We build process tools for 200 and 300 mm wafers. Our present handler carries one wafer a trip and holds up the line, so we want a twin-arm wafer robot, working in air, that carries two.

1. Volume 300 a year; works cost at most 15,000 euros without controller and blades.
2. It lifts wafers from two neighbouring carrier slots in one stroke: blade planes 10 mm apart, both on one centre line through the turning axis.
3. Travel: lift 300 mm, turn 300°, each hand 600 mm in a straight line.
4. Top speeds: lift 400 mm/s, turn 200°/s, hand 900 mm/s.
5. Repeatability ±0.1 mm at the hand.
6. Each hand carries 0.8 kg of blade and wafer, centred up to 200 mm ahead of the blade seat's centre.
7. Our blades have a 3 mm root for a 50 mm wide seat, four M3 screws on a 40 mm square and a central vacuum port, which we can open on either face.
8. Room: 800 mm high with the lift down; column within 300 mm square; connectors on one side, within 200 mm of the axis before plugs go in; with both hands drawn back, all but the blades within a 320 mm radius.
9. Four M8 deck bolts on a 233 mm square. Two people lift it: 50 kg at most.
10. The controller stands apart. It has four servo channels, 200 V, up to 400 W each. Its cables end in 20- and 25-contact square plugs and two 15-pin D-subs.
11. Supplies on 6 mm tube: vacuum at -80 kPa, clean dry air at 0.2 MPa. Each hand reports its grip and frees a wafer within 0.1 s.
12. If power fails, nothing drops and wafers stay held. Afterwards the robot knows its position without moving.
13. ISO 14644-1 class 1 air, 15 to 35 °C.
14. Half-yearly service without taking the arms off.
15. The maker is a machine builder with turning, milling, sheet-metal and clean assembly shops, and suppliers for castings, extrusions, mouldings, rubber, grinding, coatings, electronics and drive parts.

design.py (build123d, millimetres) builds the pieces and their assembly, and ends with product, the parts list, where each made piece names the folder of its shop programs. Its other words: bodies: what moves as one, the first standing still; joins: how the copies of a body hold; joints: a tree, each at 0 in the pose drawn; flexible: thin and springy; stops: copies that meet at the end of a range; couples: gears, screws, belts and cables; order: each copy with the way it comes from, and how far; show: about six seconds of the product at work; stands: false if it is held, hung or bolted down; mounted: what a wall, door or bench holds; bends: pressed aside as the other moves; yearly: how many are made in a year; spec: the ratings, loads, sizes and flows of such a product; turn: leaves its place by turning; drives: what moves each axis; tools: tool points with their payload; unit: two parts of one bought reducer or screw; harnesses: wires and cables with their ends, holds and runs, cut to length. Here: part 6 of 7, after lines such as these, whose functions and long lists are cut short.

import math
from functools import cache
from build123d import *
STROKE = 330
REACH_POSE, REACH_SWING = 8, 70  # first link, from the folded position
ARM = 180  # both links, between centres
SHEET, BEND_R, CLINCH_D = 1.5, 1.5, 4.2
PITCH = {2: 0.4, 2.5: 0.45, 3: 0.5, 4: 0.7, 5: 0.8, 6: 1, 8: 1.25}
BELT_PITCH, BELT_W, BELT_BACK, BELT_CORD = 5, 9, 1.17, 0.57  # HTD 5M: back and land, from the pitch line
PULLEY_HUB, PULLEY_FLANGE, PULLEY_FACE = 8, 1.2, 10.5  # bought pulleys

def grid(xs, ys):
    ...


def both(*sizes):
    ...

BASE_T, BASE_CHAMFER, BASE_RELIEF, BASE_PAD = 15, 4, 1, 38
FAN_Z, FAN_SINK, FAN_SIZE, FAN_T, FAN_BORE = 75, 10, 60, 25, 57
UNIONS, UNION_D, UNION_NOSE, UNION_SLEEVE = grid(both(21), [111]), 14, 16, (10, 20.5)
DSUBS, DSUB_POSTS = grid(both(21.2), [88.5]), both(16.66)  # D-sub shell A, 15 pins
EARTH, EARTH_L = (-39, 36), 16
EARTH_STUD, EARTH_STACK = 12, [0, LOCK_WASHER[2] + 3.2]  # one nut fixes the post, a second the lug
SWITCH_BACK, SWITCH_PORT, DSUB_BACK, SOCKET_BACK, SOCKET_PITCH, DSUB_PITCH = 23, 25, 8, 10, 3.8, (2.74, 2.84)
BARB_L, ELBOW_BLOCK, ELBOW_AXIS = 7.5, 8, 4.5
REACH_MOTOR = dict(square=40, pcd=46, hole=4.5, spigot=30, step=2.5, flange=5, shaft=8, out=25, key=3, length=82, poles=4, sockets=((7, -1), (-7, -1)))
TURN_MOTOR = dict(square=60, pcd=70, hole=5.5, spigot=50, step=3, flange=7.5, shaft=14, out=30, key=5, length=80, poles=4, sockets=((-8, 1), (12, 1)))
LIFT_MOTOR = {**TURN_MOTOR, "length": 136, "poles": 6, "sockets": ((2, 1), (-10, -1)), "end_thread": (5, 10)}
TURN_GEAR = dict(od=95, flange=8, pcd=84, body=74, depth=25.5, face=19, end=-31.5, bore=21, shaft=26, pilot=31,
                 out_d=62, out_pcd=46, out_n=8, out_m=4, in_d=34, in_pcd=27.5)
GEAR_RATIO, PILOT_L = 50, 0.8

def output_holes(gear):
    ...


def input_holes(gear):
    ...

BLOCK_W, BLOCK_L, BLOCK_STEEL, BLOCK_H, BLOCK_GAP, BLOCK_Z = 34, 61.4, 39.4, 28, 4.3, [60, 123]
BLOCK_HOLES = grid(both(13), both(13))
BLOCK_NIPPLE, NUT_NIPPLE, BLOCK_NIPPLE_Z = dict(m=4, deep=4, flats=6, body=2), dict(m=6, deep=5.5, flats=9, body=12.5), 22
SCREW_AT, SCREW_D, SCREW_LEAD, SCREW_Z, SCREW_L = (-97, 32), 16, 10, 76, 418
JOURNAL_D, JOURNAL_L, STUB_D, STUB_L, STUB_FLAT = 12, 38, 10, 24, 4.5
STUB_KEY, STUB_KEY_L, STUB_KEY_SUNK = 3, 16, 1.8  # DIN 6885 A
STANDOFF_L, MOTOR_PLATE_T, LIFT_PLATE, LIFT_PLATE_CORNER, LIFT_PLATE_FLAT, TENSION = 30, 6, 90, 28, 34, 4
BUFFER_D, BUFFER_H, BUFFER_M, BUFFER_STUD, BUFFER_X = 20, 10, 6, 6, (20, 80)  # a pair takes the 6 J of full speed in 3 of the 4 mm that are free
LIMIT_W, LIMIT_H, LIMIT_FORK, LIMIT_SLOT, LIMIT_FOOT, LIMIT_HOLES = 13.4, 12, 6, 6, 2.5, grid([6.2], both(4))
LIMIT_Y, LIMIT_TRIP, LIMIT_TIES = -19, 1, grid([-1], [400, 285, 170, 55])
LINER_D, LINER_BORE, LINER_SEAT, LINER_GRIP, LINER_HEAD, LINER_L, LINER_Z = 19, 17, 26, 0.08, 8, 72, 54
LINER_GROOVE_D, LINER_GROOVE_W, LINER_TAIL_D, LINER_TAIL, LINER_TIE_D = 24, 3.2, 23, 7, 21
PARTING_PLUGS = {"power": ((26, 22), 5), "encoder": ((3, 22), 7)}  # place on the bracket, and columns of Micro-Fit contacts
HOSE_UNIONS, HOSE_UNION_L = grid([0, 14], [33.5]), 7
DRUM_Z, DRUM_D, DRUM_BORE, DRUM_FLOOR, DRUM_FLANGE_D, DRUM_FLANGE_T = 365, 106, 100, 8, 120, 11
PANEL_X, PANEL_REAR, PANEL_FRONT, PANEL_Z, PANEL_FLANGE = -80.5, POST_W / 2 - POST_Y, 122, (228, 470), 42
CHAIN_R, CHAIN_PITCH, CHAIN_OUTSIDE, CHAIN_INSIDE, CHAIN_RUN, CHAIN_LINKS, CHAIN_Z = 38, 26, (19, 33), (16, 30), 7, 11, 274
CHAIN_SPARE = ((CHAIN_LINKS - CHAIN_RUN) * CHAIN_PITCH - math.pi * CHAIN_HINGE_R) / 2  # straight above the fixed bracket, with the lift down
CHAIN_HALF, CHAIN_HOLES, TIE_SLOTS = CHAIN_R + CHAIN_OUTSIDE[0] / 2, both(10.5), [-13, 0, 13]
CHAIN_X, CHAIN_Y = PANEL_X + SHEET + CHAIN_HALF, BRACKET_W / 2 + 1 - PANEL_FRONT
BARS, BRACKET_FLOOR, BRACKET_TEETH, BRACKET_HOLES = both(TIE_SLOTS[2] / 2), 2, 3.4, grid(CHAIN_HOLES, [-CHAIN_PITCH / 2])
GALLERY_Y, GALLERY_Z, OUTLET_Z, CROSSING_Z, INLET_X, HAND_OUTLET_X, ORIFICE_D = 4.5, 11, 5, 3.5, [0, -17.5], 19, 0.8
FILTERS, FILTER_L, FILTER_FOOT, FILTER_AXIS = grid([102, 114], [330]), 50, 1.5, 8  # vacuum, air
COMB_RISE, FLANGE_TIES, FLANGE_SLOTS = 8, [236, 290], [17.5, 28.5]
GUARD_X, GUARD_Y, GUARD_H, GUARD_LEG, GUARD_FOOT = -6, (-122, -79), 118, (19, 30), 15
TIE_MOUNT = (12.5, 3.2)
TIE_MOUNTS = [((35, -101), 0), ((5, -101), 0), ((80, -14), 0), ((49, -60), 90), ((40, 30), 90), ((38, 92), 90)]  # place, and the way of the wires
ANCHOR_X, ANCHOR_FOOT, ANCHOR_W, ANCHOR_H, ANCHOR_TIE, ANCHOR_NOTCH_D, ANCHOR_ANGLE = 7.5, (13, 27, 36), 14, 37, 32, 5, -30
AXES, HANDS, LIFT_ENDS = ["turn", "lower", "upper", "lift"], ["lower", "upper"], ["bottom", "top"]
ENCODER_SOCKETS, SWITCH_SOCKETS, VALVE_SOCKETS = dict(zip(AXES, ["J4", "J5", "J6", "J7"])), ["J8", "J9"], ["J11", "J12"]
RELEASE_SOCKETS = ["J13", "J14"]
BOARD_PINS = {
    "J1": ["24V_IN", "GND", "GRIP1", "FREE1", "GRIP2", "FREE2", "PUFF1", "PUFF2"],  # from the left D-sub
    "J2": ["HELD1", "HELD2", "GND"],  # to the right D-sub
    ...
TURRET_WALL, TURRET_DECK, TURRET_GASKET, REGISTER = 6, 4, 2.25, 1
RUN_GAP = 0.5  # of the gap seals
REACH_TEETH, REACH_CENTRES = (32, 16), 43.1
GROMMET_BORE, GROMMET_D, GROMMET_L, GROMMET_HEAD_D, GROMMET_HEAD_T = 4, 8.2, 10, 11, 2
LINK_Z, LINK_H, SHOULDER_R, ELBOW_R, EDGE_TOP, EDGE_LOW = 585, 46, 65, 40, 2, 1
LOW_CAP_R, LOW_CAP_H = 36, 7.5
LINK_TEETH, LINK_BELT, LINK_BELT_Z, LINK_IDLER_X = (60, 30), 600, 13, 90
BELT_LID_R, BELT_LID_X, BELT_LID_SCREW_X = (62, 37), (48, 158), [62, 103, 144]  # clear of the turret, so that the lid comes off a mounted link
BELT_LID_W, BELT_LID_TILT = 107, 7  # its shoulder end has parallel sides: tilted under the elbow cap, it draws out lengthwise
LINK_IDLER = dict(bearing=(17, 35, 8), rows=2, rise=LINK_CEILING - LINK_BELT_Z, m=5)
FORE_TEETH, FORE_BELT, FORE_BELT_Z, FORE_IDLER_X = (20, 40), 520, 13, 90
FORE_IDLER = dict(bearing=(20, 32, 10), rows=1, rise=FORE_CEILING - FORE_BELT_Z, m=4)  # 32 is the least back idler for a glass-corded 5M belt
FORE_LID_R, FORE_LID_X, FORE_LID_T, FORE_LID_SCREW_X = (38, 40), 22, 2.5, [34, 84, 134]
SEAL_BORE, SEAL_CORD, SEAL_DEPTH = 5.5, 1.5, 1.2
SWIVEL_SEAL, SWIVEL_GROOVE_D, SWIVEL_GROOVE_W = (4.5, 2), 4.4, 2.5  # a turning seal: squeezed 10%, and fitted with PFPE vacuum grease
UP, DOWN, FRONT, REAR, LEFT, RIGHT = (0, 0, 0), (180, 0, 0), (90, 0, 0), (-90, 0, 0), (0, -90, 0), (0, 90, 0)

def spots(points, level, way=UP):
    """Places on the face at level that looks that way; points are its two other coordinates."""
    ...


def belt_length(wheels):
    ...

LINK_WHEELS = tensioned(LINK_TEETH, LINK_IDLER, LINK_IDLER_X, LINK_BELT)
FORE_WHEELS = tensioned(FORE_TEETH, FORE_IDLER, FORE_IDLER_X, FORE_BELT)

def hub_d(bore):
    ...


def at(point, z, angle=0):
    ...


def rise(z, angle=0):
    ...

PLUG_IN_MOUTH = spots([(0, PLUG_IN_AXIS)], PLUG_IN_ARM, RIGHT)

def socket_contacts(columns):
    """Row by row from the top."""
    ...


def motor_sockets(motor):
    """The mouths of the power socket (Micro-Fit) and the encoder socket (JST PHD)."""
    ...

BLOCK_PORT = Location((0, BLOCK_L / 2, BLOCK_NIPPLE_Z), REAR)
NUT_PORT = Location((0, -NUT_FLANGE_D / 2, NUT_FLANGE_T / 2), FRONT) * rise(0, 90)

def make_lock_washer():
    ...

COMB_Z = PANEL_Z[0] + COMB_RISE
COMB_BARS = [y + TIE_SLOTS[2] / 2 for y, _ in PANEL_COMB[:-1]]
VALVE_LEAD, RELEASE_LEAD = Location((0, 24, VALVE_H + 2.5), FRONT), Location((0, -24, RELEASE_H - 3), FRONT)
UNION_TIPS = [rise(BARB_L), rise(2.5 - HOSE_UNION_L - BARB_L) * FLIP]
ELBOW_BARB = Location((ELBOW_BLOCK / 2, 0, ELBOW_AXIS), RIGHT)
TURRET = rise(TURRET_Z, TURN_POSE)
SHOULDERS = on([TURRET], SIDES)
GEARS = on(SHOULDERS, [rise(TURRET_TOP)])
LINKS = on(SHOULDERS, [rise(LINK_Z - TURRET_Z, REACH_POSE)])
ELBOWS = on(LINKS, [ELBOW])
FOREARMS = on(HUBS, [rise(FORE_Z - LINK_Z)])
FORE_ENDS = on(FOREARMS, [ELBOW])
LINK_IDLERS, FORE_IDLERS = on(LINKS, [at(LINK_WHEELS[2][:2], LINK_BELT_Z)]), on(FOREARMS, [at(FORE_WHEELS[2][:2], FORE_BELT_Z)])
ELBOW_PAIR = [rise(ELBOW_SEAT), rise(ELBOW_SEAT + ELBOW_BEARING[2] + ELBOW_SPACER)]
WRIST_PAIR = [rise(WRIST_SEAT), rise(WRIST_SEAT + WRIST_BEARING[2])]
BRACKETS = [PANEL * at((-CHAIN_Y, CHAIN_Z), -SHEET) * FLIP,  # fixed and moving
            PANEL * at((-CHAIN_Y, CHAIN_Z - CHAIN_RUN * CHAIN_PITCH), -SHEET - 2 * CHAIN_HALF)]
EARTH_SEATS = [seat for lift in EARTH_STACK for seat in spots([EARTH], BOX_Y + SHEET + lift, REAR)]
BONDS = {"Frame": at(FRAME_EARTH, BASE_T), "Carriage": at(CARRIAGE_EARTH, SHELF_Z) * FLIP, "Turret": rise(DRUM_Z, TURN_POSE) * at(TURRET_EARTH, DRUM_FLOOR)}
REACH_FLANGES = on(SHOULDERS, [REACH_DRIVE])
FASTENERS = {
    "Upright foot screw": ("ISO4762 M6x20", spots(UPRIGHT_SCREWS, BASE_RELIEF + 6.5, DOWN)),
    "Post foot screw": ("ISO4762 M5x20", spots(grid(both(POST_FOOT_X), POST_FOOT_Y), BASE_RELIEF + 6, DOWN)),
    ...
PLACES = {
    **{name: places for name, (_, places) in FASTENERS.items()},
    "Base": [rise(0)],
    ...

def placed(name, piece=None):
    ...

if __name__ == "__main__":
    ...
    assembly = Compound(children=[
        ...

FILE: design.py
        *placed("Carriage earth screw"),  # Carriage earth screw
        *placed("Turret earth washer", make_lock_washer()),  # Turret earth washer
        *placed("Turret earth screw"),  # Turret earth screw
        *placed("Guard screw"),  # Guard screw
        *placed("Socket nut"),  # Socket nut
        *placed("Socket screw"),  # Socket screw
        *placed("Cover nut"),  # Cover nut
        *placed("Box foot screw"),  # Box foot screw
        *placed("Front cover washer"),  # Front cover washer
        *placed("Front cover screw"),  # Front cover screw
        *placed("Rear cover washer"),  # Rear cover washer
        *placed("Rear cover screw"),  # Rear cover screw
        *placed("Seam strip screw"),  # Seam strip screw
        *placed("Strip flush screw"),  # Strip flush screw
    ])


# ================================================================ product
def every(*names):
    return [f"{name}-{k + 1}" for name in names for k in range(len(PLACES[name]))]


def share(k, parts, *names):
    """The k-th of so many equal shares of each piece's copies."""
    return [copy for name in names for copy in every(name)[k * len(PLACES[name]) // parts:(k + 1) * len(PLACES[name]) // parts]]


def point(place):
    return [round(v, 3) for v in place.position]


def made(material, finish, *names):
    return {name: {"folder": name.lower().replace(" ", "_"), "material": material, "finish": finish} for name in names}


def unit(bought, *parts):
    """A bought unit; each part is (name, material, finish, grams, threads...)."""
    return {name: {"bought": bought, "material": material, "finish": finish, "grams": grams, **({"threads": threads} if threads else {})}
            for name, material, finish, grams, *threads in parts}


def thread(male, d, z0, z1, points=((0, 0),), pitch=None):
    return [{"male": male, "d": d, "pitch": pitch or PITCH[d], "from": [x, y, z0], "to": [x, y, z1]} for x, y in points]


def grease_port(mouth, nipple):
    return {"male": False, "d": nipple["m"], "pitch": PITCH[nipple["m"]], "from": point(mouth), "to": point(mouth * rise(-nipple["deep"] - 2))}


def servo(name, bought, case, shaft, *threads):
    return unit(bought, (name, "aluminium and steel", "black paint", case), (f"{name} shaft", "steel C45", "steel", shaft, *threads))


def reducer(name, bought, gear, grams):
    return unit(bought, (name, "alloy steel", "grey steel", grams[0]),
                (f"{name} output", "bearing steel", "bright steel", grams[1],
                 *thread(False, gear["out_m"], gear["face"], gear["face"] - 1.5 * gear["out_m"], output_holes(gear))),
                (f"{name} input", "alloy steel", "bright steel", grams[2], *thread(False, 3, gear["end"], gear["end"] + 4.5, input_holes(gear))))


def stock_pulley(name, teeth, bore, grams, flanges="two flanges"):
    return unit(f"timing pulley HTD 5M, {teeth} teeth, 9 mm belt, {flanges}, bore {bore} with keyway", (name, "aluminium 6061", "aluminium", grams,
                {"male": False, "d": 4, "pitch": PITCH[4], "from": [bore / 2, 0, PULLEY_HUB / 2], "to": [hub_d(bore) / 2, 0, PULLEY_HUB / 2]}))


def belt(name, wheels, width=BELT_W, grade=""):
    teeth = round(belt_length(wheels) / BELT_PITCH)
    return {name: {"bought": f"timing belt round-tooth 5 mm, {width} wide, {grade}glass cord, nylon faced, endless, {teeth * BELT_PITCH} long, {teeth} teeth",
                   "material": "rubber CR", "finish": "black rubber", "grams": round(0.017 * width * teeth, 1), "flexible": True}}


def ring_bearing(name, sizes, grams, paired=False, kind="thin section bearing"):
    return unit("{} {} x {} x {}, radial, shielded".format(kind, *sizes) + ", matched in pairs for a light preload" * paired,
                (f"{name} inner", "bearing steel", "ground steel", grams[0]), (f"{name} outer", "bearing steel", "ground steel", grams[1]))


def joined(name, holder, how):
    """Each copy of holder with its share of the piece's copies."""
    return [[copy, held_by, how] for k, held_by in enumerate(every(holder)) for copy in share(k, len(PLACES[holder]), name)]


def hinge(name, carrier, place, way=1, **more):
    return {"name": name, "type": "hinge", "on": carrier, "moves": more.pop("moves", name), "at": point(place), "axis": [0, 0, way], **more}


ABOVE, BELOW, AHEAD, BEHIND, FROM_LEFT, FROM_RIGHT = [0, 0, 1], [0, 0, -1], [0, -1, 0], [0, 1, 0], [-1, 0, 0], [1, 0, 0]


def put(copies, way=None, travel=None):
    return {"put": copies, **({"from": way, "travel": travel} if way else {})}


def lay(copies, how="threaded"):
    return {"put": copies, "in_place": how}


def fasten(*names, k=0, parts=1):
    """Steps that bring fasteners and fittings in along their own axes; clinch studs and standoffs come from behind the sheet."""
    steps = {}
    for name in names:
        standard = FASTENERS[name][0] if name in FASTENERS else ""
        travel = float((standard + "x8").split("x")[1]) + 2
        side = -1 if standard.startswith(("STUD", "STANDOFF")) else 1
        for copy, place in zip(every(name), PLACES[name]):
            if copy in share(k, parts, name):
                way = [round(side * v, 6) + 0.0 for v in place.z_axis.direction]
                steps.setdefault((name, *way), put([], way, travel))["put"].append(copy)
    return list(steps.values())


def under_flange(copy, outward):
    """Down past the turn shaft's head, inward, and down onto its foot."""
    return {"put": [copy], "path": [[0, 0, 30], [*outward, 0], [0, 0, STROKE]]}


def group(name, steps, way, travel):
    return [{"group": name, "steps": steps}, put([f"@{name}"], way, travel)]


def swivel(k):
    """Stems 0 and 1 are at the shoulders, 2 and 3 at the elbows, 4 and 5 at the wrists."""
    return share(k, 6, "Swivel stem", "Swivel O-ring", "Stem barb")


def swivel_steps(k, way):
    stem, seal, _ = swivel(k)
    return group(f"swivel {k + 1}", [put([stem]), *fasten("Stem barb", k=k, parts=6), lay([seal], "opened")], way, 15)


def arm_bodies(k, side):
    def own(*names):
        return share(k, 2, *names)

    hand = [every("Lower wrist shaft", "Lower hand mount", "Lower duct plug") + ["Hand O-ring-1"],
            every("Upper wrist shaft", "Upper hand mount", "Duct strip", "Hand bridge", "Bridge lid", "Bridge screw", "Bridge lid screw", "Bridge duct plug")
            + ["Hand O-ring-2", "Hand O-ring-3"]][k]
    return {
        f"{side} reach rotor": own("Reach motor shaft", "Reach motor pulley", "Reach pulley set screw"),
        f"{side} reach input": own("Reach reducer input", "Reach input pulley", "Reach input screw"),
        f"{side} link": own("Link", "Reach reducer output", "Link screw", "Shoulder pipe", "Pipe screw", "Link lid", "Link lid screw", "Belt lid", "Belt lid screw",
                            "Pipe barb", "Post barb", "Link belt", "Link idler screw", "Lower elbow cap", "Lower cap dowel", "Lower cap screw",
                            "Elbow post", "Elbow post screw", "Post pulley", "Post pulley screw", "Link gasket",
                            "Elbow ring", "Elbow shim", "Elbow ring screw", "Elbow bearing outer", "Outer spacer", "Link tie mount",
                            "Link idler eccentric", "Link idler bearing inner", "Post bearing inner"),
        f"{side} link idler": own("Link idler bearing outer"),
        f"{side} forearm": own("Forearm", "Elbow hub", "Elbow bearing inner", "Inner spacer", "Elbow pulley", "Elbow pulley screw", "Forearm screw", "Forearm lid",
                               "Forearm lid screw", "Forearm belt", "Forearm idler screw", "Elbow cap", "Elbow cap screw", "Swivel yoke", "Yoke screw", "Elbow stem screw",
                               "Wrist stem screw", "Wrist ring", "Wrist shim", "Wrist ring screw", "Wrist bearing outer", "Forearm tie mount", "Elbow gasket",
                               "Forearm lid dowel", "Idler plug", "Idler eccentric", "Idler bearing inner", "Elbow flange", "Post bearing outer")
        + swivel(k + 2) + swivel(k + 4),
        f"{side} forearm idler": own("Idler bearing outer"),
        f"{side} hand": hand + own("Wrist bearing inner", "Wrist pulley", "Wrist pulley screw", "Hand screw", "Wrist lid", "Wrist lid screw"),
    }


def arm_joints(k, side):
    way = 1 - 2 * k  # both reaches count forward
    return [
        hinge(f"{side} reach", "turret", GEARS[k] * rise(10), way, moves=f"{side} link", range=[end - way * REACH_POSE for end in both(REACH_SWING)]),
        hinge(f"{side} reach input", "turret", GEARS[k] * rise(-10), way),
        hinge(f"{side} reach rotor", "turret", REACH_FLANGES[k], way),
        hinge(f"{side} elbow", f"{side} link", ELBOWS[k] * ELBOW_PAIR[1], way, moves=f"{side} forearm"),
        hinge(f"{side} wrist", f"{side} forearm", FORE_ENDS[k] * WRIST_PAIR[1], way, moves=f"{side} hand"),
        hinge(f"{side} link idler", f"{side} link", LINK_IDLERS[k], way),
        hinge(f"{side} forearm idler", f"{side} forearm", FORE_IDLERS[k], way),
    ]


def arm_couples(k, side):
    def own(*names):
        return share(k, 2, *names)

    return [
        {"follows": f"{side} reach input", "drive": f"{side} reach", "ratio": -GEAR_RATIO, "between": own("Reach reducer input", "Reach reducer output"), "unit": True},
        {"follows": f"{side} reach rotor", "drive": f"{side} reach input", "ratio": REACH_TEETH[0] / REACH_TEETH[1],
         "between": own("Reach motor pulley", "Reach input pulley"), "belt": own("Reach belt")[0]},
        {"follows": f"{side} elbow", "drive": f"{side} reach", "ratio": -LINK_TEETH[0] / LINK_TEETH[1],
         "between": own("Elbow pulley", "Shoulder pulley"), "belt": own("Link belt")[0], "planet": True},
        {"follows": f"{side} wrist", "drive": f"{side} elbow", "ratio": -FORE_TEETH[0] / FORE_TEETH[1],
         "between": own("Wrist pulley", "Post pulley"), "belt": own("Forearm belt")[0], "planet": True},
        *[{"follows": f"{side} {arm.lower()} idler", "drive": f"{side} {joint.lower()}", "ratio": round(wheels[1][2] / wheels[2][2], 2), "crossed": True,
           "between": [own(f"{idler} bearing outer")[0], *own(f"{joint} pulley")], "belt": own(f"{arm} belt")[0]}
          for idler, arm, joint, wheels in (("Link idler", "Link", "Elbow", LINK_WHEELS), ("Idler", "Forearm", "Wrist", FORE_WHEELS))],
    ]


def idler_steps(k, name, idler):
    rows = idler["rows"]
    bearings = [put(share(k * rows + row, 2 * rows, f"{name} bearing inner", f"{name} bearing outer"), ABOVE, 20) for row in range(rows)]
    return group(f"{name.lower()} {k + 1}", [put(share(k, 2, f"{name} eccentric")), *bearings], BELOW, 30)


def reach_drive_steps(k, side):
    def own(*names):
        return share(k, 2, *names)

    def screws(*names):
        return fasten(*names, k=k, parts=2)

    motor = [put(own("Reach motor", "Reach motor shaft")), put(own("Reach motor plate"), ABOVE, 30), *screws("Reach motor screw"),
             put(own("Reach motor pulley"), ABOVE, 30), *screws("Reach pulley set screw")]
    gear = [put(own("Reducer stand")), put(own("Reach reducer", "Reach reducer output", "Reach reducer input"), ABOVE, 40), *screws("Reach reducer screw"),
            put(own("Reach input pulley"), BELOW, 25), *screws("Reach input screw")]
    return ([*group(f"{side} reach motor", motor, ABOVE, 110), *screws("Reach plate washer", "Reach plate screw")],
            [lay(own("Reach belt")), *group(f"{side} reach reducer", gear, ABOVE, 80), *screws("Stand screw")])


def arm_steps(k, side):
    def own(*names):
        return share(k, 2, *names)

    def screws(*names):
        return fasten(*names, k=k, parts=2)

    def bearing(name, j):
        return put(share(2 * k + j, 4, f"{name} inner", f"{name} outer"), ABOVE, 30)

    def slid_under(name, height, axis):
        return {"put": own(name), "path": [[0, 0, -height - RUN_GAP], [round(2 * SHOULDER_R * v, 3) for v in axis.direction]]}

    def tipped_in(name, edge, angle):
        return {"put": own(name), "turn": {"at": [round(v, 3) for v in edge.position], "axis": [round(v, 6) for v in edge.y_axis.direction], "angle": angle},
                "path": [[round(ARM * v, 3) for v in (edge * Rot(Y=angle)).x_axis.direction]]}

    def stem_on(name, stem, way, screw):
        return [put(own(name)), *swivel_steps(stem, way), *screws(screw)]

    link = [put(own("Link")), *screws("Lower cap dowel"), put(own("Link tie mount"), BELOW, 45),
            bearing("Elbow bearing", 0), put(own("Inner spacer", "Outer spacer"), ABOVE, 30), bearing("Elbow bearing", 1),
            put(own("Elbow shim"), ABOVE, 10), put(own("Elbow ring"), ABOVE, 10), *screws("Elbow ring screw"), put(own("Elbow hub"), ABOVE, 40),
            put(own("Elbow flange"), BELOW, 30), put(own("Elbow pulley"), BELOW, 30), *screws("Elbow pulley screw"), lay(own("Link belt")),
            *group(f"{side} elbow post", [put(own("Elbow post")), *screws("Post barb"), put(own("Lower elbow cap"), BELOW, 10), *screws("Elbow post screw")], BELOW, 70),
            put(own("Post bearing inner", "Post bearing outer"), ABOVE, 15), *screws("Lower cap screw")]
    forearm = [put(own("Forearm")), *screws("Forearm lid dowel"), put(own("Forearm tie mount"), BELOW, 30),
               bearing("Wrist bearing", 0), bearing("Wrist bearing", 1), put(own("Wrist shim"), ABOVE, 10),
               put(own("Wrist ring"), ABOVE, 10), *screws("Wrist ring screw"),
               put(every(f"{side.title()} wrist shaft"), ABOVE, 30), lay(own("Forearm belt")),  # the belt can't pass the wrist pulley's flange later
               put(own("Wrist pulley"), BELOW, 25), *screws("Wrist pulley screw"),
               *idler_steps(k, "Idler", FORE_IDLER), *screws("Forearm idler screw"),
               *group(f"{side} forearm lid", stem_on("Forearm lid", k + 4, ABOVE, "Wrist stem screw"), BELOW, 30), *screws("Forearm lid screw")]
    # The link goes on open and without its idler: the slack belt is led over the shoulder pulley by hand, then tightened, then covered.
    # The forearm's belt is led over the post pulley through the elbow well, and tightened through the port in the lid with the arm reached out.
    # One key holds an eccentric while a second tightens its screw; the span is plucked and its note measured.
    # Forearm and hand are set true in a jig, within their slots; the forearm before the post pulley covers its screws.
    return [*group(f"{side} link", link, ABOVE, 110), *screws("Link screw"), *idler_steps(k, "Link idler", LINK_IDLER), *screws("Link idler screw"),
            tipped_in("Belt lid", LINKS[k] * Pos(BELT_LID_X[0], 0), BELT_LID_TILT), slid_under("Belt lid screw", 2 * LOW_CAP_H, LINKS[k].x_axis),
            *group(f"{side} shoulder pipe", [put(own("Shoulder pipe")), *screws("Pipe barb")], ABOVE, 100), *screws("Pipe screw"),
            put(own("Link gasket"), ABOVE, 10), put(own("Link lid"), ABOVE, 10), *screws("Link lid screw"),
            *group(f"{side} forearm", forearm, ABOVE, 30), *screws("Forearm screw"), put(own("Post pulley"), ABOVE, 30), *screws("Post pulley screw"),
            slid_under("Idler plug", FORE_LID_T + REGISTER, FOREARMS[k].y_axis),
            *group(f"{side} elbow swivel", stem_on("Swivel yoke", k + 2, BELOW, "Elbow stem screw"), ABOVE, 30), *screws("Yoke screw"),
            put(own("Elbow gasket"), ABOVE, 10), put(own("Elbow cap"), ABOVE, 10), *screws("Elbow cap screw")]


CARRIAGE_STEPS = [
    put(every("Carriage shelf")), *fasten("Shelf dowel"),
    put(every("Limit vane"), FROM_RIGHT, 10), *fasten("Vane screw"), put(every("Gusset"), BELOW, 10), *fasten("Gusset top screw"),
    put(every("Carriage back"), BEHIND, 20), *fasten("Shelf screw", "Gusset back screw"),
    put(every("Guide block"), BEHIND, 20), *fasten("Guide block screw", "Guide grease nipple"), put(every("Turn bumper"), ABOVE, 25), put(every("Turn stop"), ABOVE, 25),
    put(every("Turn reducer", "Turn reducer output", "Turn reducer input"), ABOVE, 90), *fasten("Turn reducer screw"),
    put(every("Turn input pulley"), BELOW, 50), *fasten("Turn input screw"),
    *group("turn motor", [put(every("Turn motor", "Turn motor shaft")), put(every("Turn motor plate"), BELOW, 35), *fasten("Turn motor screw"),
                          put(every("Turn motor pulley"), BELOW, 30), *fasten("Turn pulley set screw")], BELOW, 100),
    *fasten("Turn plate washer", "Turn plate screw"), lay(every("Turn belt")), put(every("Chain carrier"), AHEAD, 20), *fasten("Carrier screw"),
    put(["Chain bracket-2"], FROM_LEFT, 10), *fasten("Bracket screw", "Carriage earth washer", "Carriage earth screw"),
    *group("cable liner", [put(every("Liner arm")), put(every("Cable liner"), ABOVE, 20), *fasten("Liner set screw")], BELOW, 100), *fasten("Liner arm screw"),
    *group("plug bracket", [put(every("Plug bracket")), put(every("Hose union"), AHEAD, 15), *fasten("Hose union nut")], BELOW, 80), *fasten("Plug bracket screw"),
]
PANEL_STEPS = [
    put(every("Service panel")), *fasten("Board standoff", "Manifold stud", "Filter stud"),
    put(["Chain bracket-1"], FROM_RIGHT, 20), *fasten("Chain screw", "Chain nut"),
    *group("manifold", [put(every("Valve manifold")), *fasten("Manifold plug", "Inlet barb", "Air throttle", "Outlet barb"),
                        put(every("Vacuum valve", "Release valve"), FROM_LEFT, 10), *fasten("Valve screw", "Release valve screw")], FROM_LEFT, 45),
    *fasten("Manifold nut"), put(every("Vacuum filter", "Air filter"), FROM_LEFT, 20), *fasten("Filter nut"), put(every("Comb tie mount", "Filter tie mount"), FROM_LEFT, 45),
]
SCREW_STEPS = [
    put(every("Screw foot")), put(every("Fixed support", "Fixed support inner"), BELOW, 70), *fasten("Fixed support screw"),
    put(every("Ball screw", "Ball nut"), ABOVE, 65), put(every("Screw lock nut"), BELOW, 35),
    *fasten("Screw key"), put(every("Screw pulley"), BELOW, 30), put(every("Pulley circlip"), BELOW, 10), *fasten("Screw pulley set screw"),
]
BOX_STEPS = [
    put(every("Utility box")), *fasten("Socket nut", "Cover nut"),
    *[put(share(k, 2, "Signal connector", "Signal insert"), BEHIND, 60) for k in (0, 1)], put(every("Jack post"), AHEAD, 10),
    put(every("Earth post"), AHEAD, 15), *[put(share(k, 2, name), BEHIND, 15) for k in (0, 1) for name in ("Earth washer", "Earth nut")],
    put(every("Motor connector", "Motor insert"), AHEAD, 20), put(every("Encoder connector", "Encoder insert"), AHEAD, 20), *fasten("Socket screw"),
    *[put(share(k, 2, "Union", "Union sleeve", "Union release ring"), BEHIND, 60) for k in (0, 1)], put(every("Union nut"), AHEAD, 30),
    *[put(share(k, 2, "Pressure switch", "Switch display", "Switch arrow key", "Switch set key"), AHEAD, 35) for k in (0, 1)], put(every("Switch clip"), BEHIND, 40),
    put(every("Switch barb", "Switch elbow", "Union elbow"), BEHIND, 30),
]
REACH_STEPS = [reach_drive_steps(k, side) for k, side in enumerate(HANDS)]


# ================================================================ cables and hoses
# The controller stands apart. It holds the servo amplifiers with their overload protection, the 24 V supply and the stop circuit.
#   supply                          comes in at         harness     serves
#   200 V three-phase, 2.8 A        Motor connector     Drives      lift motor
#   24 V, 0.3 A                     Motor connector     Drives      lift brake, which holds when dead
#   200 V three-phase, 1.6 A        Motor connector     Drives      turn motor, through the chain
#   200 V three-phase, 2 x 0.9 A    Motor connector     Drives      reach motors, through the chain; from the plug bracket Turret, through the turn shaft
#   5 V, 4 x 0.15 A, serial data    Encoder connector   Signals     junction board, in screened pairs; from there Drives, Turret and Lift encoder to the encoders
#   24 V, 2 x 15 mA, two outputs    Encoder connector   Signals     limit sensors; each bars one way of the lift's amplifier when dark or dead
#   3.6 V, 0.1 mA                   cell on the board   as above    the encoders' counts while the controller is off
#   24 V, 0.4 A, fused              left D-sub          Signals     junction board; from there fan, pressure switches and Valve leads
#   the switches' outputs           right D-sub         Signals     the controller's inputs
#   protective earth                Earth post          Earth       box and frame
#   protective earth                Motor connector     Drives      carriage, turret, and each motor by a core of its own
#   vacuum, -80 kPa                 left union          hoses       filter, manifold, latching valves, switches, swivels and hands
#   air, 0.2 MPa, 14 l/min          right union         hoses       fine filter, throttle and release valves, each on an output of its own: a puff frees a wafer
def heading(axis):
    return [round(v, 4) + 0.0 for v in axis.direction]


def end(copy, by, place, **more):
    """A cable's end, at a place in that copy's own coordinates; it leaves along the place's z."""
    name, number = copy.rsplit("-", 1)
    place = PLACES[name][int(number) - 1] * place
    return {"on": copy, "by": by, "at": point(place), "out": heading(place.z_axis), "row": heading(place.x_axis), **more}


def barb_end(copy, **more):
    return end(copy, "fitting", rise(BARB_L), **more)


def board_end(reference, **more):
    return {"board": "Junction board-1", "ref": reference, **more}


def panel_end(copy, depth, contacts, used):
    """The backs of a panel connector's first contacts."""
    pins = {str(k + 1): end(copy, "solder", at(contact, -depth))["at"] for k, contact in enumerate(contacts[:used])}
    return end(copy, "solder", Location((0, 0, -depth), DOWN), pins=pins, after=BOXED)


def motor_end(axis, socket):
    copy, motor, _ = SERVOS[axis]
    return end(copy, [f"Micro-Fit 2x{motor['poles'] // 2}", "JST PHD 2x4"][socket], motor_sockets(motor)[socket], keyed="marker sleeve")


def bond_end(name, out):
    return {"on": f"{name} earth screw-1", "by": "ring M4", "at": point(BONDS[name]), "out": out, "row": heading(BONDS[name].z_axis), "after": f"{name} earth screw-1"}


def tie(copy, place, along=ABOVE):
    return {"tie": copy, "at": list(place), "along": along}


def mount_tie(name, k, radius):
    """A tie round a bundle that lies on a tie mount."""
    mount = PLACES[name][k]
    return tie(f"{name}-{k + 1}", point(mount * rise(TIE_MOUNT[1] + radius)), heading(mount.x_axis))


def comb_ties(name, k):
    """A 4 mm hose's two ties on its way up behind the board."""
    return {f"{name} comb": tie("Service panel-1", (PANEL_X - 2, -COMB_BARS[k], COMB_Z)), f"{name} mount": mount_tie("Comb tie mount", k, 2)}


def way_points(frame, *points):
    return [point(frame * Pos(*p)) for p in points]


def hose(start, finish, d=4):
    return {"kind": {4: "PU hose 4x2.5", 6: "PU hose 6x4"}[d], "d": d, "from": start, "to": finish}

def power_cable(axis):
    _, motor, amps = SERVOS[axis]
    cores = [*[(f"{axis.upper()}_{phase}", colour, amps) for phase, colour in zip("UVW", ("red", "white", "black"))],
             ("PE", "green-yellow", 0), ("BRAKE_24V", "brown", 0.3), ("BRAKE_0V", "blue", 0.3)][:motor["poles"]]
    kind, d = {"lift": ("6x0.5 cable", 6.6), "turn": ("4x0.25 robot cable", 4.4)}.get(axis, ("4x0.14 robot cable", 3.9))
    return {"kind": kind, "d": d, "from": "inlet", "to": f"{axis} power",
            "cores": [[net, str(4 * AXES.index(axis) + k + 1), str(k + 1), colour, load] for k, (net, colour, load) in enumerate(cores)]}


def encoder_cable(axis):
    """Its fine cores are folded double in their crimps."""
    colours, loads = ("red", "black", "blue", "orange", "violet", "screen", "grey"), (0.15, 0.15, 0.02, 0.001, 0.02, 0, 0.001)
    return {"kind": "6x0.05 screened robot cable", "d": 4, "from": f"{axis} socket", "to": f"{axis} encoder",
            "cores": [[net, str(k + 1), str(k + 1), colours[k], loads[k]] for k, net in enumerate(BOARD_PINS[ENCODER_SOCKETS[axis]])]}


def leads(start, reference, size, colours, amps):
    """One wire to each pin of a socket on the board."""
    return [[net, f"{start}.{k + 1}", f"{reference}.{k + 1}", f"{size} {colours[k % len(colours)]}", amps] for k, net in enumerate(BOARD_PINS[reference])]


SERVOS = {"turn": ("Turn motor-1", TURN_MOTOR, 1.6), "lower": ("Reach motor-1", REACH_MOTOR, 0.9), "upper": ("Reach motor-2", REACH_MOTOR, 0.9),
          "lift": ("Lift motor-1", LIFT_MOTOR, 2.8)}
FORK = 10  # from a breakout to its tie
BOND_WIRE = "AWG20 PTFE green-yellow"
GUARD_TIES = [(GUARD_X - off, sum(GUARD_Y) / 2 + bar, BASE_T + GUARD_H - COMB_RISE) for off, bar in zip((5.5, 6), BARS)]
DSUB_ROW = [(DSUB_PITCH[0] * (k - 3.5), DSUB_PITCH[1] / 2) for k in range(8)]
FILTER_MOUTHS = [Location((0, FILTER_AXIS, FILTER_AXIS), FRONT), Location((0, FILTER_AXIS + FILTER_L, FILTER_AXIS), REAR)]
# The box's ends are made on the bench; the column is piped once the drum is in, and wired once the board lies over the hoses.
BOXED, PIPED, WIRED = "Union elbow-1", "Drum floor screw-6", "Board screw-4"


def parting_ends(way, **mates):
    """The plugs and hose barbs on one side of the plug bracket."""
    ends = {f"{hand} union": end(f"Hose union-{k + 1}", "fitting", UNION_TIPS[way == REAR]) for k, hand in enumerate(HANDS)}
    for name, (place, columns) in PARTING_PLUGS.items():
        ends[f"{name} plug"] = end("Plug bracket-1", f"Micro-Fit 2x{columns}", *spots([place], 0, way), **{word: f"{other}.{name} plug" for word, other in mates.items()})
    return ends


def parted_cables(side):
    """The reach motors' cables "to" the plug bracket, or "from" it."""
    cables = []
    for k, hand in enumerate(HANDS):
        for name, cable in zip(PARTING_PLUGS, (power_cable(hand), encoder_cable(hand))):
            for pin, core in enumerate(cable["cores"], k * len(cable["cores"]) + 1):
                core[1 + (side == "to")] = str(pin)
            cables.append(cable | {side: f"{name} plug"})
    return cables


def drives_harness():
    """Two bundles lie side by side in the chain: one for the turn motor, and one that ends at the plug bracket, for the turret."""
    ends = {"inlet": panel_end("Motor insert-1", SOCKET_BACK, socket_contacts(4), 20), **{f"{axis} power": motor_end(axis, 0) for axis in ("turn", "lift")},
            **{f"{axis} socket": board_end(ENCODER_SOCKETS[axis], keyed="marker sleeve") for axis in AXES[:3]},
            "turn encoder": motor_end("turn", 1), "carriage": bond_end("Carriage", AHEAD), **parting_ends(FRONT, mates="Turret")}
    holds = {"guard": tie("Cable guard-1", GUARD_TIES[0]), "motor fork": {"at": [55, -106, 70], "along": ABOVE}}
    runs = []
    for bundle, bar, radius in zip(("turret", "turn"), BARS, (6.1, 4)):
        for k, (name, bracket) in enumerate(zip(("fixed", "moving"), BRACKETS)):
            holds[f"{bundle} {name}"] = tie(f"Chain bracket-{k + 1}", point(bracket * Pos((1 - 2 * k) * bar, -CHAIN_PITCH - COMB_RISE, BRACKET_TEETH + radius)))
        length = (CHAIN_RUN + 2) * CHAIN_PITCH + 2 * (COMB_RISE + CHAIN_SPARE) + math.pi * (CHAIN_HALF - BRACKET_TEETH - radius)
        holds[f"{bundle} fork"] = {"at": point(Pos(holds[f"{bundle} fixed"]["at"]) * rise(-FORK)), "along": ABOVE}
        runs += [[f"{bundle} fork", FORK, f"{bundle} fixed"],
                 {"via": [f"{bundle} fixed", round(length), [CHAIN_X, CHAIN_Y + bar, CHAIN_Z + CHAIN_SPARE + CHAIN_R], f"{bundle} moving"], "chain": True}]
    runs += [["inlet", 92, "guard"], ["inlet", 91, "lift power"],
             ["guard", 133, [-14, -109, 165], [-50, -112, 200], "turret fork"], ["guard", 140, [-14, -101, 165], [-50, -96, 200], "turn fork"],
             ["turn socket", 138, [-86, -71, 196], "turn fork"], ["lower socket", 135, [-86, -83, 198], "turret fork"],
             ["upper socket", 138, [-87, -88, 200], "turret fork"],
             ["turn moving", 100, [32, -100, 27], "motor fork", 46, "turn power"], ["motor fork", 72, "turn encoder"],
             ["turn moving", 65, [6, -88, 46], [4, -82, 62], "carriage"],
             *[["turret moving", length, name] for name, length in zip(parting_ends(FRONT), (64, 64, 75, 71))]]
    for k, hand in enumerate(HANDS):
        ends[f"{hand} valve"] = barb_end(f"Outlet barb-{k + 3}", after=PIPED)
        holds |= {name: hold | {"after": PIPED} for name, hold in comb_ties(hand, 3 * k).items()}
        runs.append([f"{hand} valve", 85, f"{hand} mount", 95, f"{hand} comb", 116 - 12 * k, [-82 + 4 * k, -78 - 16 * k, 196 - 3 * k], "turret fork"])
    return {"name": "Drives", "after": WIRED, "ends": ends, "holds": holds, "runs": runs,
            "cables": [power_cable("turn"), power_cable("lift"), encoder_cable("turn"), *parted_cables("to"), *[hose(f"{hand} valve", f"{hand} union") for hand in HANDS]],
            "wires": [["PE", f"inlet.{pin}", to, BOND_WIRE] for pin, to in ((19, "carriage.1"), (20, "power plug.9"))]}


def turret_harness():
    """From the plug bracket up the turn shaft, where it twists.

    It turns 170 degrees each way over the 355 mm between liner and anchor: 480 degrees a metre, of the 500 that its cables bear. It fills 48% of the liner.
    The loops in the drum stay untied, and let a reach motor be lifted clear of the turret plate before it is unplugged.
    """
    ends = {**parting_ends(REAR, mates="Drives"), "turret": bond_end("Turret", heading(BONDS["Turret"].y_axis))}
    holds = {"anchor": tie("Cable anchor-1", (0, 0, DRUM_Z + DRUM_FLOOR + ANCHOR_TIE)), "liner": tie("Cable liner-1", (0, 2, LINER_Z - LINER_TAIL / 2))}
    runs = [*[[name, length, "liner"] for name, length in zip(parting_ends(REAR), (56, 58, 70, 62))],
            ["liner", 357, "anchor", 95, *way_points(TURRET, (-12, 14, -104), (-28, 30, -128)), "turret"]]
    for k, (hand, shoulder) in enumerate(zip(HANDS, SHOULDERS)):
        ends |= {f"{hand} power": motor_end(hand, 0), f"{hand} encoder": motor_end(hand, 1), f"{hand} swivel": barb_end(f"Stem barb-{k + 1}")}
        grommet = f"Hose grommet-{k + 1}"
        holds[f"{hand} grommet"] = {"by": grommet, "at": point(PLACES["Hose grommet"][k] * rise((GROMMET_HEAD_T - GROMMET_L) / 2)), "along": ABOVE, "after": "@turret plate"}
        runs += [["anchor", 185, *way_points(shoulder, (-67, 26, -94), (-38, 22, -104), (-28, -4, -102)), f"{hand} power"],
                 ["anchor", 160, *way_points(shoulder, (-66, -26, -92), (-40, -30, -93), (-24, -4, -94)), f"{hand} encoder"],
                 ["anchor", 140, *way_points(shoulder, (-70, 32, -55)), f"{hand} grommet"],
                 [f"{hand} grommet", 122, *way_points(shoulder, (-47, 40, 36), (-20, 31, 22)), f"{hand} swivel"]]
    return {"name": "Turret", "after": WIRED, "ends": ends, "holds": holds, "runs": runs,
            "cables": [*parted_cables("from"), *[hose(f"{hand} union", f"{hand} swivel") for hand in HANDS]], "wires": [["PE", "power plug.9", "turret.1", BOND_WIRE]]}


def encoder_pairs(k):
    """Supply and data pairs of two axes under a screen of their own."""
    pins = [*range(8 * k + 1, 8 * k + 9), 17 + k]
    colours = ("black", "red", "blue", "violet", "brown", "orange", "grey", "white", "screen")
    return [(BOARD_PINS["J3"][pin - 1], pin, colour, 0.15 * (colour != "screen")) for pin, colour in zip(pins, colours)]


def signals_harness():
    ends = {"encoders": panel_end("Encoder insert-1", SOCKET_BACK, socket_contacts(5), 24), "control": panel_end("Signal insert-1", DSUB_BACK, DSUB_ROW, 8),
            "status": panel_end("Signal insert-2", DSUB_BACK, DSUB_ROW, 3), "fan": end("Fan frame-1", "lead", Location((18, -FAN_SIZE / 2, FAN_T - 8), FRONT)),
            **{f"{hand} switch": end(f"Pressure switch-{k + 1}", "lead", Location((0, -11, -SWITCH_BACK), DOWN)) for k, hand in enumerate(HANDS)},
            **{f"{limit} limit": end(f"Limit sensor-{k + 1}", "lead", Location((-LIMIT_FORK / 2, 0, LIMIT_FOOT), LEFT)) for k, limit in enumerate(LIFT_ENDS)},
            "box jacket": {"by": "strip", "at": [-1, -134, 64], "along": [-0.65, 0.4, 0.6]},
            "board jacket": {"by": "strip", "at": [-113, -48, 272], "along": [-0.3, -0.55, 0.8]},
            **{socket: board_end(socket, keyed="length of its branch") for socket in ("J1", "J2", "J3", "J10", *SWITCH_SOCKETS)}}
    flange_x, flange_y = PANEL_X - sum(FLANGE_SLOTS) / 2, -PANEL_REAR - SHEET - 5
    holds = {"box": {"at": [-13, -120, 82], "along": [-0.25, 0.65, 0.7]}, "guard": tie("Cable guard-1", GUARD_TIES[1]),
             "switches": {"at": [-15, -90, 166], "along": [-0.35, 0.1, 1]},
             **{f"floor {k + 1}": mount_tie("Tie mount", k, 1.5) for k in range(len(TIE_MOUNTS))},
             **{f"post {k + 1}": mount_tie("Post tie mount", k, 1.2) for k in range(len(LIMIT_TIES))},
             **{f"flange {k + 1}": tie("Service panel-1", (flange_x, flange_y, z)) for k, z in enumerate(FLANGE_TIES)}}
    runs = [{"via": ["encoders", 30, "box jacket"], "cover": "twisted"}, ["box jacket", 26, "box"], ["control", 40, "box"], ["status", 50, [4, -136, 80], "box"],
            {"via": ["box", 54, "guard", 42, "switches", 150, [-35, -82, 191], [-80, -44, 196], "flange 1", 55, "flange 2"], "cover": "grey braid"},
            ["fan", 40, "floor 6", 63, "floor 5", 92, "floor 4"], ["floor 1", 31, "floor 2", 98, [-10, -106, 28], [-11, -133, 58], "box"],
            ["top limit", 39, "post 1", 116, "post 2", 116, "post 3", 116, "post 4"], ["bottom limit", 33, "post 4"],
            ["post 4", 55, "floor 3", 65, "floor 4", 51, "floor 1"],
            ["lower switch", 65, [-28, -105, 148], "switches"], ["upper switch", 100, [5, -130, 143], [-20, -124, 143], [-24, -102, 148], "switches"],
            ["flange 1", 41, "board jacket"], {"via": ["board jacket", 30, "J3"], "cover": "twisted"},
            *[["flange 2", length, socket] for socket, length in (("J1", 42), ("J2", 60), ("J8", 70), ("J9", 80), ("J10", 90))]]
    cables = [{"kind": "8x0.08 screened twisted pair cable", "d": 4.6, "from": "box jacket", "to": "board jacket",
               "cores": [[net, str(pin), str(pin), colour, amps] for net, pin, colour, amps in encoder_pairs(k)]} for k in (0, 1)]
    wires = [*leads("status", "J2", "AWG26", ("white", "grey", "black"), 0.02),
             *leads("control", "J1", "AWG24", ("red", "black", "orange", "yellow", "brown", "violet", "blue", "pink"), 0.4),
             *leads("fan", "J10", "AWG26", ("red", "black"), 0.09),
             *[wire for hand, socket in zip(HANDS, SWITCH_SOCKETS) for wire in leads(f"{hand} switch", socket, "AWG26", ("brown", "black", "blue"), 0.04)]]
    wires += [[net, f"{plug}.{pin}", f"{jacket}.{pin}", f"0.08 mm2 {colour.replace('screen', 'green')}", amps]
              for plug, jacket in (("encoders", "box jacket"), ("J3", "board jacket")) for k in (0, 1) for net, pin, colour, amps in encoder_pairs(k)]
    for k, limit in enumerate(LIFT_ENDS):
        cores = zip((f"{limit.upper()}_24V", f"{limit.upper()}_CLEAR", f"{limit.upper()}_0V"), ("brown", "black", "blue"))
        wires += [[net, f"encoders.{len(BOARD_PINS['J3']) + 3 * k + pin}", f"{limit} limit.{pin}", f"AWG28 {colour}", 0.02] for pin, (net, colour) in enumerate(cores, 1)]
    return {"name": "Signals", "after": WIRED, "ends": ends, "holds": holds, "runs": runs, "wires": wires, "cables": cables}


def single_hose(name, after, start, finish, run, holds):
    return {"name": f"{name.capitalize()} hose", "after": after, "ends": {"in": start, "out": finish}, "runs": [["in", *run, "out"]],
            "cables": [hose("in", "out")], "holds": holds}


def hand_harnesses(k, hand):
    """The leads of each hand's two valves, and the hoses in its arm, which lie still."""
    def duct_tie(name):
        return {"duct": mount_tie(name, k, 2) | {"after": f"{name}-{k + 1}"}}

    socket, release = VALVE_SOCKETS[k], RELEASE_SOCKETS[k]
    return [
        {"name": f"{hand.title()} valve lead", "after": WIRED, "runs": [["coil", 87, socket]], "wires": leads("coil", socket, "AWG26", ("red", "black", "white"), 0.04),
         "ends": {"coil": end(f"Vacuum valve-{k + 1}", "lead", VALVE_LEAD), socket: board_end(socket, keyed="marker sleeve")}},
        {"name": f"{hand.title()} release lead", "after": WIRED, "runs": [["coil", 40, release]], "wires": leads("coil", release, "AWG26", ("red", "black"), 0.02),
         "ends": {"coil": end(f"Release valve-{k + 1}", "lead", RELEASE_LEAD), release: board_end(release, keyed="marker sleeve")}},
        single_hose(f"{hand} link", f"@{hand} shoulder pipe", barb_end(f"Pipe barb-{k + 1}"), barb_end(f"Post barb-{k + 1}", after=f"Post barb-{k + 1}"),
                    [68, "duct", 92, *way_points(LINKS[k], (135, 0, 7))], holds=duct_tie("Link tie mount")),
        single_hose(f"{hand} forearm", f"@{hand} elbow swivel", barb_end(f"Stem barb-{k + 3}"), barb_end(f"Stem barb-{k + 5}", after=f"@swivel {k + 5}"),
                    [68, "duct", 81], holds=duct_tie("Forearm tie mount")),
    ]


def filter_hoses():
    """From the filters up to the top of the manifold."""
    ends, runs = {}, []
    for k, (name, barb, length) in enumerate((("vacuum", "Inlet barb-1", 90), ("air", "Air throttle-1", 115))):
        ends |= {f"{name} inlet": barb_end(barb), f"{name} filter": end(f"{name.title()} filter-1", "fitting", FILTER_MOUTHS[1])}
        runs.append([f"{name} inlet", length, [-89, -85, 485 + 6 * k], "panel", 53, f"{name} filter"])
    return {"name": "Filter hoses", "after": "Filter tie mount-1", "ends": ends, "holds": {"panel": mount_tie("Filter tie mount", 0, 3.4)}, "runs": runs,
            "cables": [hose(f"{name} filter", f"{name} inlet") for name in ("vacuum", "air")]}


def box_hoses():
    """From the box over the lift motor: the supplies to their filters, the switches' hoses up behind the board to the manifold."""
    # name, end in the box, run to the motor's tie, length from the last shared tie on
    supplies = [("vacuum", end("Union-1", "fitting", Location((0, 0, -UNION_NOSE - SHEET), DOWN)), [130, [-28, -104, 155]], 69),
                ("air", end("Union elbow-1", "fitting", PLUG_IN_MOUTH[0]), [120, [-26, -116, 152]], 70)]
    switches = [("lower switch", barb_end("Switch barb-1"), [72, [-32, -106, 160]], 66),
                ("upper switch", end("Switch elbow-1", "fitting", ELBOW_BARB * rise(BARB_L)), [100, [-20, -116, 166]], 60)]
    holds = {"motor": mount_tie("Motor tie mount", 0, 6.1), "filters": mount_tie("Filter tie mount", 1, 5.1)}
    ends, runs, hoses = {}, [["motor", 110, [-90, -84, 218], "filters"]], []
    for name, start, to_motor, to_filter in supplies:
        ends |= {name: start | {"after": BOXED}, f"{name} filter": end(f"{name.title()} filter-1", "fitting", FILTER_MOUTHS[0])}
        runs += [[name, *to_motor, "motor"], ["filters", to_filter, f"{name} filter"]]
        hoses.append(hose(name, f"{name} filter", 6))
    for k, (name, start, to_motor, to_comb) in enumerate(switches):
        ends |= {name: start | {"after": BOXED}, f"{name} barb": barb_end(f"Outlet barb-{k + 1}")}
        holds |= comb_ties(name, k + 1)
        runs.append([name, *to_motor, "motor", to_comb, f"{name} comb", 95, f"{name} mount", 85, f"{name} barb"])
        hoses.append(hose(name, f"{name} barb"))
    return {"name": "Box hoses", "after": PIPED, "ends": ends, "holds": holds, "runs": runs, "cables": hoses}


HARNESSES = [
    drives_harness(),
    turret_harness(),
    {"name": "Lift encoder", "after": WIRED, "ends": {"lift socket": board_end(ENCODER_SOCKETS["lift"], keyed="marker sleeve"), "lift encoder": motor_end("lift", 1)},
     "runs": [["lift socket", 115, [-95, -100, 228], [-70, -117, 208], "lift encoder"]], "cables": [encoder_cable("lift")]},
    signals_harness(),
    {"name": "Earth", "after": WIRED, "runs": [["post", 92, [-46, -112, 24], "frame"]], "wires": [["PE", "post.1", "frame.1", "1.5 mm2 green-yellow"]],
     "ends": {"post": {"on": "Earth post-1", "by": "ring M4", "at": point(EARTH_SEATS[1]), "out": [1, 0, -0.5], "row": BEHIND, "after": "Earth nut-2"},
              "frame": bond_end("Frame", [-0.7, -1, 0])}},
    box_hoses(),
    filter_hoses(),
    *[harness for k, hand in enumerate(HANDS) for harness in hand_harnesses(k, hand)],
]

GRIP_CIRCUIT = every("Valve manifold", "Swivel stem", "Shoulder pipe", "Elbow post", "Lower wrist shaft", "Upper wrist shaft",
                     "Lower hand mount", "Upper hand mount", "Duct strip", "Hand bridge")

product = {
    "name": "Twin-arm atmospheric wafer robot",
    "yearly": 300,
    "pieces": {
        **made("aluminium 6061-T6", "anodised aluminium", "Base", "Upright", "Left post", "Right post", "Top plate", "Box spacer", "Screw foot", "Lift motor plate",
               "Carriage back", "Carriage shelf", "Gusset", "Lift tube", "Turn motor plate", "Turn input pulley", "Motor drum", "Turret plate", "Turret cover",
               "Reducer stand", "Reach motor plate", "Reach input pulley", "Shoulder pulley", "Link", "Link lid", "Belt lid", "Lower elbow cap", "Elbow pulley",
               "Post pulley", "Forearm", "Forearm lid", "Elbow cap", "Swivel yoke", "Wrist pulley", "Upper hand mount", "Wrist lid",
               "Bridge lid", "Chain carrier", "Valve manifold", "Swivel stem", "Turn dog", "Turn stop", "Liner arm", "Elbow flange", "Side lid"),
        **made("aluminium 6061-T6", "nickel", "Lower hand mount", "Hand bridge"),
        **made("aluminium 5052-H32", "anodised aluminium", "Front cover", "Rear cover", "Seam strip", "Rating plate", "Duct strip", "Service panel", "Shoulder flange"),
        **made("stainless steel 304", "stainless steel", "Utility box", "Turn shaft", "Shoulder ring", "Shoulder pipe", "Idler eccentric", "Elbow post", "Elbow ring",
               "Inner spacer", "Outer spacer", "Elbow hub", "Wrist ring", "Lower wrist shaft", "Upper wrist shaft", "Cable guard", "Cable anchor",
               "Limit vane", "Elbow shim", "Wrist shim", "Link idler eccentric", "Pulley cap", "Plug bracket"),
        **made("acetal (POM)", "white plastic", "Cable liner", "Tube seal"),
        **made("foam", "black foam", "Turret gasket", "Link gasket", "Elbow gasket", "Side gasket"),
        **made("rubber PU", "black rubber", "Turn bumper"),
        **made("FR4", "green plastic", "Junction board"),
        **{name: {"bought": standard, "finish": "stainless steel"} for name, (standard, _) in FASTENERS.items()},
        # clinch nuts in the stainless box are of the hardened kind, made for such sheet
        **{name: {"bought": FASTENERS[name][0], "material": "stainless steel 17-4PH", "finish": "stainless steel"} for name in ("Socket nut", "Cover nut")},
        "Screw lock nut": {"bought": "ISO4035 M12x1"},
        **{name: {"bought": "ORING {}x{}".format(*size), "material": "rubber FKM"}
           for name, size in (("Swivel O-ring", SWIVEL_SEAL), ("Hand O-ring", (SEAL_BORE, SEAL_CORD)))},
        **unit("slotted plastic screw plug M8", ("Eye plug", "PA6", "#e8e2c8 plastic", 1.3, *thread(True, 8, 0, -8))),
        **unit("axial fan 60 x 60 x 25, 24 V 2 W, 38 m3/h", ("Fan frame", "PBT-GF30", "black plastic", 38), ("Fan rotor", "PBT-GF30", "black plastic", 26)),
        **unit("digital vacuum pressure switch, 0 to -101 kPa, 24 V, with panel adapter 40 x 40",
               ("Pressure switch", "PBT-GF30", "#e4e2d6 plastic", 45, *thread(False, 5, -SWITCH_PORT, 6 - SWITCH_PORT)),
               ("Switch display", "acrylic", "#73737c plastic", 0.3), ("Switch arrow key", "ABS", "#77786f plastic", 0.1), ("Switch set key", "ABS", "#3f8fe0 plastic", 0.1)),
        **unit("panel clip for a pressure switch, cut-out 36 x 36", ("Switch clip", "acetal (POM)", "#e4e2d6 plastic", 3.5)),
        **unit("push-in bulkhead union for 6 mm tube, M14 x 1", ("Union", "PBT-GF30", "black plastic", 9, *thread(True, UNION_D, -SHEET, 11, pitch=1)),
               ("Union sleeve", "brass", "nickel", 2), ("Union release ring", "acetal (POM)", "#e6dc3c plastic", 0.3)),
        **unit("bulkhead nut M14 x 1, 17 across flats", ("Union nut", "brass", "nickel", 3.3, *thread(False, UNION_D, 0, 4, pitch=1))),
        **unit("D-sub 15 panel plug with threaded flange", ("Signal connector", "steel", "nickel", 6, *thread(False, 3, -SHEET, -SHEET - 5, grid(DSUB_POSTS, [0]))),
               ("Signal insert", "PBT-GF30", "black plastic", 3)),
        **unit("D-sub jack post M3 x 6", ("Jack post", "brass", "nickel", 1, *thread(True, 3, 0, -6))),
        **unit("square metal panel connector, 20 contacts, 250 V 5 A", ("Motor connector", "zinc", "nickel", 30), ("Motor insert", "PBT-GF30 V0", "black plastic", 8)),
        **unit("square metal panel connector, 25 contacts, 250 V 5 A", ("Encoder connector", "zinc", "nickel", 34), ("Encoder insert", "PBT-GF30 V0", "black plastic", 9)),
        **unit("hexagon standoff M4 x 16, male and female, plated brass",
               ("Earth post", "brass", "nickel", 6, *thread(True, 4, 0, -EARTH_STUD), *thread(False, 4, EARTH_L, EARTH_L - 10))),
        **unit("serrated lock washer DIN 6798 A 4.3",
               *[(name, "stainless spring steel 301", "stainless steel", 0.1) for name in PLACES if name.lower().endswith("earth washer")]),
        **unit("hexagon standoff M4 x 30, male and female, steel",
               ("Lift standoff", "steel", "zinc steel", 12, *thread(True, 4, 0, -7), *thread(False, 4, STANDOFF_L, STANDOFF_L - 10))),
        "Drag chain": {"bought": f"one-piece band drag chain for cleanrooms, 16 x 30 inside, R 38, {CHAIN_LINKS} links on film hinges", "material": "PP", "finish": "black plastic",
                       "grams": 38, "flexible": True},
        **unit("end bracket with tie plate for a drag chain 16 x 30", ("Chain bracket", "PA6-GF30", "black plastic", 8)),
        **unit("latching solenoid valve 2/2 for vacuum, 15 mm, pad mounted, with gasket, 24 V 1 W", ("Vacuum valve", "PBT-GF30", "black plastic", 36)),
        **unit("solenoid valve 2/2, normally closed, grease free, 10 mm, pad mounted, with gasket, 24 V 0.5 W", ("Release valve", "PBT-GF30", "black plastic", 10)),
        **unit("in-line vacuum filter, 10 um, push-in for 6 and 4 mm tube, with foot", ("Vacuum filter", "PC", "#d8dcdc plastic", 6)),
        **unit("in-line clean air filter, hollow fibre, 0.01 um, push-in for 6 and 4 mm tube, with foot", ("Air filter", "PC", "#d8dcdc plastic", 6)),
        **unit("barb fitting M3 for 4 x 2.5 tube, with sealing washer",
               *[(f"{name} barb", "stainless steel 303", "stainless steel", 0.5, *thread(True, 3, 0, -3)) for name in ("Stem", "Pipe", "Post")]),
        **unit("barb fitting M5 for 4 x 2.5 tube, with sealing washer",
               *[(f"{name} barb", "stainless steel 303", "stainless steel", 1.7, *thread(True, 5, 0, -5)) for name in ("Inlet", "Outlet", "Switch")]),
        **unit("bulkhead barb union M5 for 4 x 2.5 tube", ("Hose union", "stainless steel 303", "stainless steel", 2, *thread(True, 5, 0, -HOSE_UNION_L))),
        **unit("barb elbow fitting M5 for 4 x 2.5 tube, with sealing washer", ("Switch elbow", "stainless steel 303", "stainless steel", 4.5, *thread(True, 5, 0, -5))),
        **unit("plug-in elbow fitting, stem 6, push-in for 6 mm tube", ("Union elbow", "PBT-GF30", "black plastic", 2.5)),
        **unit("self-adhesive cable tie mount 12.5 x 12.5",
               *[(name, "PA6", "white plastic", 0.3) for name in PLACES if name.lower().endswith("tie mount")]),
        **unit("push-in rubber grommet for an 8 mm hole and a 4 mm tube", ("Hose grommet", "rubber EPDM", "black rubber", 0.7)),
        **unit("snap-in blanking plug for a 26 mm hole in 1.5 mm sheet", ("Idler plug", "TPE", "grey rubber", 1)),
        **unit(f"barb fitting M5 for 4 x 2.5 tube, with sealing washer and a fixed orifice of {ORIFICE_D}",
               ("Air throttle", "stainless steel 303", "stainless steel", 1.7, *thread(True, 5, 0, -5))),
        **unit("profile rail 15, 470 long, with two standard carriages and their wipers, 11.4 kN", ("Rail", "bearing steel", "ground steel", 680),
               ("Guide block", "bearing steel", "ground steel", 180, *thread(False, 4, BLOCK_H, BLOCK_H - 5, BLOCK_HOLES), grease_port(BLOCK_PORT, BLOCK_NIPPLE))),
        **unit("grease nipple M4, straight", ("Guide grease nipple", "zinc steel", "zinc steel", 1.1, *thread(True, 4, 0, -BLOCK_NIPPLE["deep"]))),
        **unit("grease nipple M6, DIN 71412 C, 90 degrees", ("Lift grease nipple", "zinc steel", "zinc steel", 8.3, *thread(True, 6, 0, -NUT_NIPPLE["deep"]))),
        **unit("shaft circlip DIN 471 10 x 1, groove 9.6 x 1.1", *[(f"{name} circlip", "spring steel", "blackened steel", 0.43) for name in ("Free end", "Pulley")]),
        **unit(f"parallel key DIN 6885 A, {STUB_KEY} x {STUB_KEY} x {STUB_KEY_L}", ("Screw key", "steel C45", "steel", 1.1)),
        **unit("slotted photo sensor, L form, slot 6, NPN, 24 V 15 mA, with leads", ("Limit sensor", "PBT-GF30", "black plastic", 1.5)),
        **unit("polyurethane buffer 20 x 10, 90 Shore A, one stud M6",
               *[(name, "rubber PU", "black rubber", 8, *thread(True, BUFFER_M, 0, -BUFFER_STUD)) for name in ("Lower buffer", "Upper buffer")]),
        **unit("fixed screw support FK12, flange 54, pilot 36", ("Fixed support", "steel C45", "blackened steel", 130),
               ("Fixed support inner", "bearing steel", "ground steel", 25)),
        **unit("free screw support FF12, flange 52, pilot 34", ("Free support", "steel C45", "blackened steel", 60),
               ("Free support bearing", "bearing steel", "ground steel", 20)),
        **unit(f"ball screw and nut 16 x 10, thread {SCREW_L} long, 10.8 kN",
               ("Ball screw", "bearing steel", "bright steel", 660, *thread(True, JOURNAL_D, -JOURNAL_L, 14 - JOURNAL_L, pitch=1)),
               ("Ball nut", "bearing steel", "grey steel", 241, grease_port(NUT_PORT, NUT_NIPPLE))),
        **servo("Lift motor", "AC servo motor 60 flange, 0.4 kW, 3000 rpm, 200 V, with brake, absolute encoder, sockets and tapped shaft", 1357, 203,
                *thread(False, LIFT_MOTOR["end_thread"][0], LIFT_MOTOR["out"], LIFT_MOTOR["out"] - LIFT_MOTOR["end_thread"][1])),
        **servo("Turn motor", "AC servo motor 60 flange, 0.2 kW, 3000 rpm, 200 V, with absolute encoder and sockets", 783, 117),
        **servo("Reach motor", "AC servo motor 40 flange, 0.1 kW, 3000 rpm, 200 V, with absolute encoder and sockets", 435, 46),
        **reducer("Turn reducer", "strain wave reducer, hollow unit 20, 50 to 1, 25 N m, bore 21", TURN_GEAR, (938, 276, 120)),
